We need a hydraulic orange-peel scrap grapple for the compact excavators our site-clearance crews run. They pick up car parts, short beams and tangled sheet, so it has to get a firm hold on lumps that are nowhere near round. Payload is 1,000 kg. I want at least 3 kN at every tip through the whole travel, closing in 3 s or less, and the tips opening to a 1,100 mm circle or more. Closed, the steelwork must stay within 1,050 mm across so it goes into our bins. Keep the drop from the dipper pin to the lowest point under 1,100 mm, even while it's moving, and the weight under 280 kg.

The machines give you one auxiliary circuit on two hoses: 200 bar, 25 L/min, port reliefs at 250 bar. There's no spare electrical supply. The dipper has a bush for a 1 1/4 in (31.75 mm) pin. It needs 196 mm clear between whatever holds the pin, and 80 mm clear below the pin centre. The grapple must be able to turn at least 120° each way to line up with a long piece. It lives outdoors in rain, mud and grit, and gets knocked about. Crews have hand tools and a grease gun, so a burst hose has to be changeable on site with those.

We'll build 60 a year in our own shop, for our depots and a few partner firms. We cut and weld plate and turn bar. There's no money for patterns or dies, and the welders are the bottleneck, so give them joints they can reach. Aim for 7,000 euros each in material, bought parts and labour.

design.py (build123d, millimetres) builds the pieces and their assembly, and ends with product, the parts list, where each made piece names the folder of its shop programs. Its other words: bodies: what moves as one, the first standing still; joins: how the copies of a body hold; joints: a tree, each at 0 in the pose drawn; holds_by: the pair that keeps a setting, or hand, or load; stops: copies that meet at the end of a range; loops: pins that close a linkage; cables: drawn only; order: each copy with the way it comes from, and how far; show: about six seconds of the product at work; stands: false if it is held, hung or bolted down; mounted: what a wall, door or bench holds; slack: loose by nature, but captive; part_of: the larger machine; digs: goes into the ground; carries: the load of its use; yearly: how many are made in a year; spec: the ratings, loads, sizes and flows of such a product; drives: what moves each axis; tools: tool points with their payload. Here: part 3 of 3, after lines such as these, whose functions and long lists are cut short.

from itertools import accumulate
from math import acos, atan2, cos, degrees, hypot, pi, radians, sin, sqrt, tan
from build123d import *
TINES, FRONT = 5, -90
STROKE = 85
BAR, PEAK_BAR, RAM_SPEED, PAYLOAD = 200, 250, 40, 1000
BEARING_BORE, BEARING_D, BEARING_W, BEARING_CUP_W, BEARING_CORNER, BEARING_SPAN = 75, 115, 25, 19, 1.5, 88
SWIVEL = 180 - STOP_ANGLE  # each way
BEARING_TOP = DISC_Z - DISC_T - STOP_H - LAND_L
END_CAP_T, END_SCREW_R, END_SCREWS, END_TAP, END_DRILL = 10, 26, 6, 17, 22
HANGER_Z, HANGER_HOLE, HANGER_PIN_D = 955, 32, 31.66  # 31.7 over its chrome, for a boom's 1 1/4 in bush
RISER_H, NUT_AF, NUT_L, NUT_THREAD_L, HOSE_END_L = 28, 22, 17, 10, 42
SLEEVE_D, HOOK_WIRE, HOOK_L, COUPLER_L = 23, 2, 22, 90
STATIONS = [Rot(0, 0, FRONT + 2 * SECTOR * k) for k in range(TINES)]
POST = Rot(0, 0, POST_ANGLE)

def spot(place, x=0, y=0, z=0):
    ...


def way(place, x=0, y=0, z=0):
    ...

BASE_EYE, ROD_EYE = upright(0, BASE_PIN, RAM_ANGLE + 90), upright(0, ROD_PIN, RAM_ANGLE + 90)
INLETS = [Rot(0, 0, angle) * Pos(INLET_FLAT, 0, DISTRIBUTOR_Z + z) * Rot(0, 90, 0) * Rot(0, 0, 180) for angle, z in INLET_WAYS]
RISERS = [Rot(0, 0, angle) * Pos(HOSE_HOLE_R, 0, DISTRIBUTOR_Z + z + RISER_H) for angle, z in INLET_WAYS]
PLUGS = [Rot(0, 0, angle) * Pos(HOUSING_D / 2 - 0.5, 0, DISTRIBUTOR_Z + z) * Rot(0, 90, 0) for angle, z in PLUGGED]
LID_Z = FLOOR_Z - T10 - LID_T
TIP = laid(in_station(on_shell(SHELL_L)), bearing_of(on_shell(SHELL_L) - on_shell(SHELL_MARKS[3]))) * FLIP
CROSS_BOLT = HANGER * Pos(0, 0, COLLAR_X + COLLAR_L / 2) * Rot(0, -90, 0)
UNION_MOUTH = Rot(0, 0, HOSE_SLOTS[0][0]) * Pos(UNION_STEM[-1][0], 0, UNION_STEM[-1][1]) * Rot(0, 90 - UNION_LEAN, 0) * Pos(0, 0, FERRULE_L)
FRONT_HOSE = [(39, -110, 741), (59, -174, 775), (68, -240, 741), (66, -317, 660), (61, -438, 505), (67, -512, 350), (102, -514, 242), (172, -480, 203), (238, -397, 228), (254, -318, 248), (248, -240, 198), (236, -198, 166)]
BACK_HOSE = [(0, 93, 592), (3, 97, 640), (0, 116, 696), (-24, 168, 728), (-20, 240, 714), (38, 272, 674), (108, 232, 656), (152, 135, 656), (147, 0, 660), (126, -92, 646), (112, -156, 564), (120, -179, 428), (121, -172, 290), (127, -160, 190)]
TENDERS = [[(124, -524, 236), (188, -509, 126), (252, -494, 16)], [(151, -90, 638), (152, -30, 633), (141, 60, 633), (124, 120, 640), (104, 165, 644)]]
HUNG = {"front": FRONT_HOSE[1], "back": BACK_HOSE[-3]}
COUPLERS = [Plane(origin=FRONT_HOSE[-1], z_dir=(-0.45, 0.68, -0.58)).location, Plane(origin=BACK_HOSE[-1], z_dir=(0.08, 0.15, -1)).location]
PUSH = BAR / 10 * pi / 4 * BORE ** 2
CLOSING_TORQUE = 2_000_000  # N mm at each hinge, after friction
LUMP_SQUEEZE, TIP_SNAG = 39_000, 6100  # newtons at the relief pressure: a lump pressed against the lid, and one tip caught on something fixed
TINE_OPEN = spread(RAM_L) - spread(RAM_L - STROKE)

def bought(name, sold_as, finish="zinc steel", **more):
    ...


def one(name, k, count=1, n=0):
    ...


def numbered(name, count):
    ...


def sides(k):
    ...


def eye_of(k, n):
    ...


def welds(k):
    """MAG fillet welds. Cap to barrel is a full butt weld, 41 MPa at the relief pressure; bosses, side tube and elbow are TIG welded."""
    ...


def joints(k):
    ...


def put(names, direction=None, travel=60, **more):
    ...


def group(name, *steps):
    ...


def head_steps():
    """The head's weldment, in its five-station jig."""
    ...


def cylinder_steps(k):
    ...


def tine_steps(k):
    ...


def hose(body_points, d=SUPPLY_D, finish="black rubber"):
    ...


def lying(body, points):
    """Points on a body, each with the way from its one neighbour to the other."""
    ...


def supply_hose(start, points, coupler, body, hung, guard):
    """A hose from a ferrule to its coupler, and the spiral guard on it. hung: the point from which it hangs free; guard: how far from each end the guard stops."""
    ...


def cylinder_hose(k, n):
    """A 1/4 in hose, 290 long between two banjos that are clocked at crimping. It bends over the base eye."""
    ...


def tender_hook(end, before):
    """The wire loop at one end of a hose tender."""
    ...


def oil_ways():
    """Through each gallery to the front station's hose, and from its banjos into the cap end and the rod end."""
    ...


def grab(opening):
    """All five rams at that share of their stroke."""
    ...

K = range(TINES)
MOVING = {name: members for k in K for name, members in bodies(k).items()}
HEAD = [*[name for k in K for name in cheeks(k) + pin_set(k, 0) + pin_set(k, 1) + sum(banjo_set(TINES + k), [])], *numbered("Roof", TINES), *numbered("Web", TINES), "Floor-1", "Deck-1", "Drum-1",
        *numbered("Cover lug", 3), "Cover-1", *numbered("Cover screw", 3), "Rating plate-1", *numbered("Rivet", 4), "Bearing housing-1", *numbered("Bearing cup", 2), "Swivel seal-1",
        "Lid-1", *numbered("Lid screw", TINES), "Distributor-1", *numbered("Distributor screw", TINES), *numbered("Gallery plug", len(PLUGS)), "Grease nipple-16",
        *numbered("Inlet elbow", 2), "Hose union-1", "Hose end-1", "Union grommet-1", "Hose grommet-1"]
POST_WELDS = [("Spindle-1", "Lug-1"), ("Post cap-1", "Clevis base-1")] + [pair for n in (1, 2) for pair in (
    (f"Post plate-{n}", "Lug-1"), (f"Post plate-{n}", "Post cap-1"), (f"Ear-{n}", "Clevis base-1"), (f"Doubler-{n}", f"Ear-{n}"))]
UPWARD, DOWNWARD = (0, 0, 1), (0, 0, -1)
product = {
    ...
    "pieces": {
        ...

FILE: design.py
        **bought("Coupler socket", "quick coupler socket ISO 7241-A 1/2 in on a crimped hose end, 250 bar", "#4a4744 steel", material="steel", grams=330),
        **bought("Coupler plug", "quick coupler plug ISO 7241-A 1/2 in on a crimped hose end, 250 bar", "#4a4744 steel", material="steel", grams=180)},
    "bodies": {"hanger pin": ["Hanger pin-1", "Pin head-1", "Collar-1", "Cross bolt-1", "Cross nut-1"],
               "post": ["Spindle-1", "Lug-1", "Post cap-1", "Clevis base-1", "Shim-1", "End cap-1", *numbered("End cap screw", END_SCREWS), *numbered("End cap washer", END_SCREWS),
                        *[name for part in ("Post plate", "Ear", "Doubler", "Bearing cone") for name in numbered(part, 2)]],
               "head": HEAD, **MOVING, "front coupler": ["Coupler socket-1"], "back coupler": ["Coupler plug-1"]},
    "joins": [[a, b, "weld"] for a, b in [("Hanger pin-1", "Pin head-1"), ("Bearing housing-1", "Deck-1"), ("Drum-1", "Deck-1"), *[(lug, "Drum-1") for lug in numbered("Cover lug", 3)], *POST_WELDS, *[pair for k in K for pair in welds(k)]]]
    + [[one("Bush", k, 6, b), eye_of(k, b // 2), "press"] for k in K for b in range(6)]
    + [[f"{part}-{n}", seat, "press"] for n in (1, 2) for part, seat in (("Bearing cup", "Bearing housing-1"), ("Bearing cone", "Spindle-1"))]
    + [[one("Side tube", k), one("Elbow", k), "solder"] for k in K]  # silver brazed: a ring of filler runs right round the socket, under the tube too
    + [["Swivel seal-1", "Bearing housing-1", "press"], ["Hose union-1", "Union grommet-1", "press"], ["Union grommet-1", "Deck-1", "press"], ["Hose grommet-1", "Deck-1", "press"]],
    # The swivel meets its stop while the coupled hoses still hang slack.
    "joints": [{"name": "hanger", "type": "hinge", "on": "hanger pin", "moves": "post", "at": [0, 0, HANGER_Z], "axis": way(POST, 1), "holds_by": "load"},
               {"name": "swivel", "type": "hinge", "on": "post", "moves": "head", "at": [0, 0, BEARING_TOP - BEARING_SPAN / 2], "axis": [0, 0, 1], "range": [-SWIVEL, SWIVEL]},
               *[joint for k in K for joint in joints(k)],
               *[{"name": f"{side} hose", "type": "hinge", "on": "head", "moves": f"{side} coupler", "at": list(at), "axis": [-1, 0, 0], "slack": True} for side, at in HUNG.items()]],
    "loops": [{"between": [f"rod {k + 1}", f"tine {k + 1}"], "at": spot(STATIONS[k] * ROD_EYE), "axis": way(STATIONS[k], y=-1)} for k in K],
    "stops": [{"joint": f"ram {k + 1}", "at": at, "between": [one("Piston", k), one(end, k)]} for k in K for at, end in ((0, "Gland"), (-STROKE, "Cap"))]
    + [{"joint": "swivel", "at": at, "between": ["Bearing housing-1", "Spindle-1"]} for at in (-SWIVEL, SWIVEL)],
    "drives": [{"joint": f"ram {k + 1}", "by": [one("Barrel", k), one("Piston", k)], "rated": round(PUSH, -2), "peak": round(PUSH * PEAK_BAR / BAR, -2), "speed": RAM_SPEED, "brake": False} for k in K],
    "tools": [{"on": "Floor-1", "at": [0, 0, 200], "payload_kg": PAYLOAD}],
    # Oil: the carrier's auxiliary circuit, 200 bar and 25 L/min; its spool valve starts, stops and reverses the flow, and holds the grip;
    # its port reliefs open at 250 bar, and its lockout lever is the stop.
    # Closing: socket, front hose, union, upper gallery, five hoses, right banjos, cap ends.
    # Opening: plug, back hose, lower gallery, five hoses, left banjos, side tubes, rod ends.
    # There is no electric supply, board or sensor.
    "cables": [*[cylinder_hose(k, n) for k in K for n in (0, 1)],
               *supply_hose(UNION_MOUTH, FRONT_HOSE, COUPLERS[0], "front coupler", HUNG["front"], (10, 110)),
               *supply_hose(RISERS[1] * Pos(0, 0, HOSE_END_L), BACK_HOSE, COUPLERS[1], "back coupler", HUNG["back"], (190, 6)),
               *[hose(lying(body, points), SLEEVE_D, "#353130 fabric") for body, points in zip(("front coupler", "head"), TENDERS)],
               tender_hook(*TENDERS[1][:2]), tender_hook(*TENDERS[1][:-3:-1])],
    # The distributor goes up bare of cylinder hoses. Each of these is then laid through its hood, and bolted to it from below; one is changed alone, with the lid off.
    "order": [*head_steps(),
              put(["Bearing cup-1", "Bearing cone-1"], UPWARD, 80), put("Swivel seal-1", UPWARD),
              group("post", put("Spindle-1"), put("Lug-1", UPWARD), put(numbered("Post plate", 2), UPWARD, 140), put("Post cap-1", UPWARD), put("Clevis base-1", UPWARD),
                    put(numbered("Ear", 2), UPWARD), put(numbered("Doubler", 2), UPWARD, 70)),
              put("Hose union-1", UPWARD, 160), put("Union grommet-1", UPWARD, 100), put("Hose grommet-1", UPWARD, 100),
              put("Cover-1", path=[[0, 0, 6], way(RISERS[0], -10), [0, 0, 60]]), put(numbered("Cover screw", 3), UPWARD, 20), put("@post", UPWARD, 140),
              put(["Bearing cup-2", "Bearing cone-2"], DOWNWARD, 160), put("Shim-1", DOWNWARD, 140), put("End cap-1", DOWNWARD, 140),
              *[put(numbered(name, END_SCREWS), DOWNWARD, 160) for name in ("End cap washer", "End cap screw")],
              group("distributor", put("Distributor-1"), *[put(f"Gallery plug-{n + 1}", way(plug, z=1), 20) for n, plug in enumerate(PLUGS)], put("Grease nipple-16", DOWNWARD, 20),
                    *[put(f"Inlet elbow-{n + 1}", way(inlet, z=1), 20) for n, inlet in enumerate(INLETS)], put("Hose end-1", UPWARD, 20)),
              put("@distributor", DOWNWARD, 130), put(numbered("Distributor screw", TINES), DOWNWARD, 90),
              put("Coupler socket-1", way(COUPLERS[0], z=1), 30), put("Coupler plug-1", way(COUPLERS[1], z=1), 30),
              *[step for k in K for step in cylinder_steps(k)], put("Lid-1", DOWNWARD, 30), put(numbered("Lid screw", TINES), DOWNWARD, 30), *[step for k in K for step in tine_steps(k)],
              group("hanger pin", put("Hanger pin-1"), put("Pin head-1", way(POST, -1), 20)), put("@hanger pin", way(POST, -1), 290), put("Collar-1", way(POST, 1), 30),
              put("Cross bolt-1", way(CROSS_BOLT, z=1), 70), put("Cross nut-1", way(CROSS_BOLT, z=-1), 20)],
    "show": [{"move": grab(1), "seconds": 1.6}, {"move": {"swivel": 50, "hanger": 6}, "seconds": 1.2}, {"move": {**grab(0), "hanger": 0}, "seconds": 2},
             {"move": {"swivel": 0}, "seconds": 1.2}],
    "stands": False, "mounted": ["Hanger pin-1"], "part_of": "excavator",
    "digs": [name for k in K for name in sides(k) + [one(part, k) for part in ("Shell", "Tip", "Sole plate")]],
    "carries": [{"on": numbered("Shell", TINES), "newtons": round(9.81 * PAYLOAD)}],
    "spec": {"grams": 250000,
             "size": [914, None, 987],
             "work": [{"drive": f"ram {k + 1}", "by": "fluid", "out": f"tine {k + 1}", "travel": int(TINE_OPEN), "newtons": CLOSING_TORQUE, "rated": round(PUSH, -2)} for k in K],
             "flows": [{"of": "oil", "bar": BAR, "in": inlet, "out": outlet, "bore": 4} for inlet, outlet in oil_ways()],
             "loads": [{"in": "Barrel-1", "bar": PEAK_BAR}, {"in": "Distributor-1", "bar": PEAK_BAR},
                       {"on": "Lid-1", "newtons": LUMP_SQUEEZE, "way": list(UPWARD), "at": [0, 0, LID_Z]},
                       {"on": "Tip-1", "newtons": TIP_SNAG, "way": way(STATIONS[0], 1), "at": spot(STATIONS[0] * TIP)}]},
}
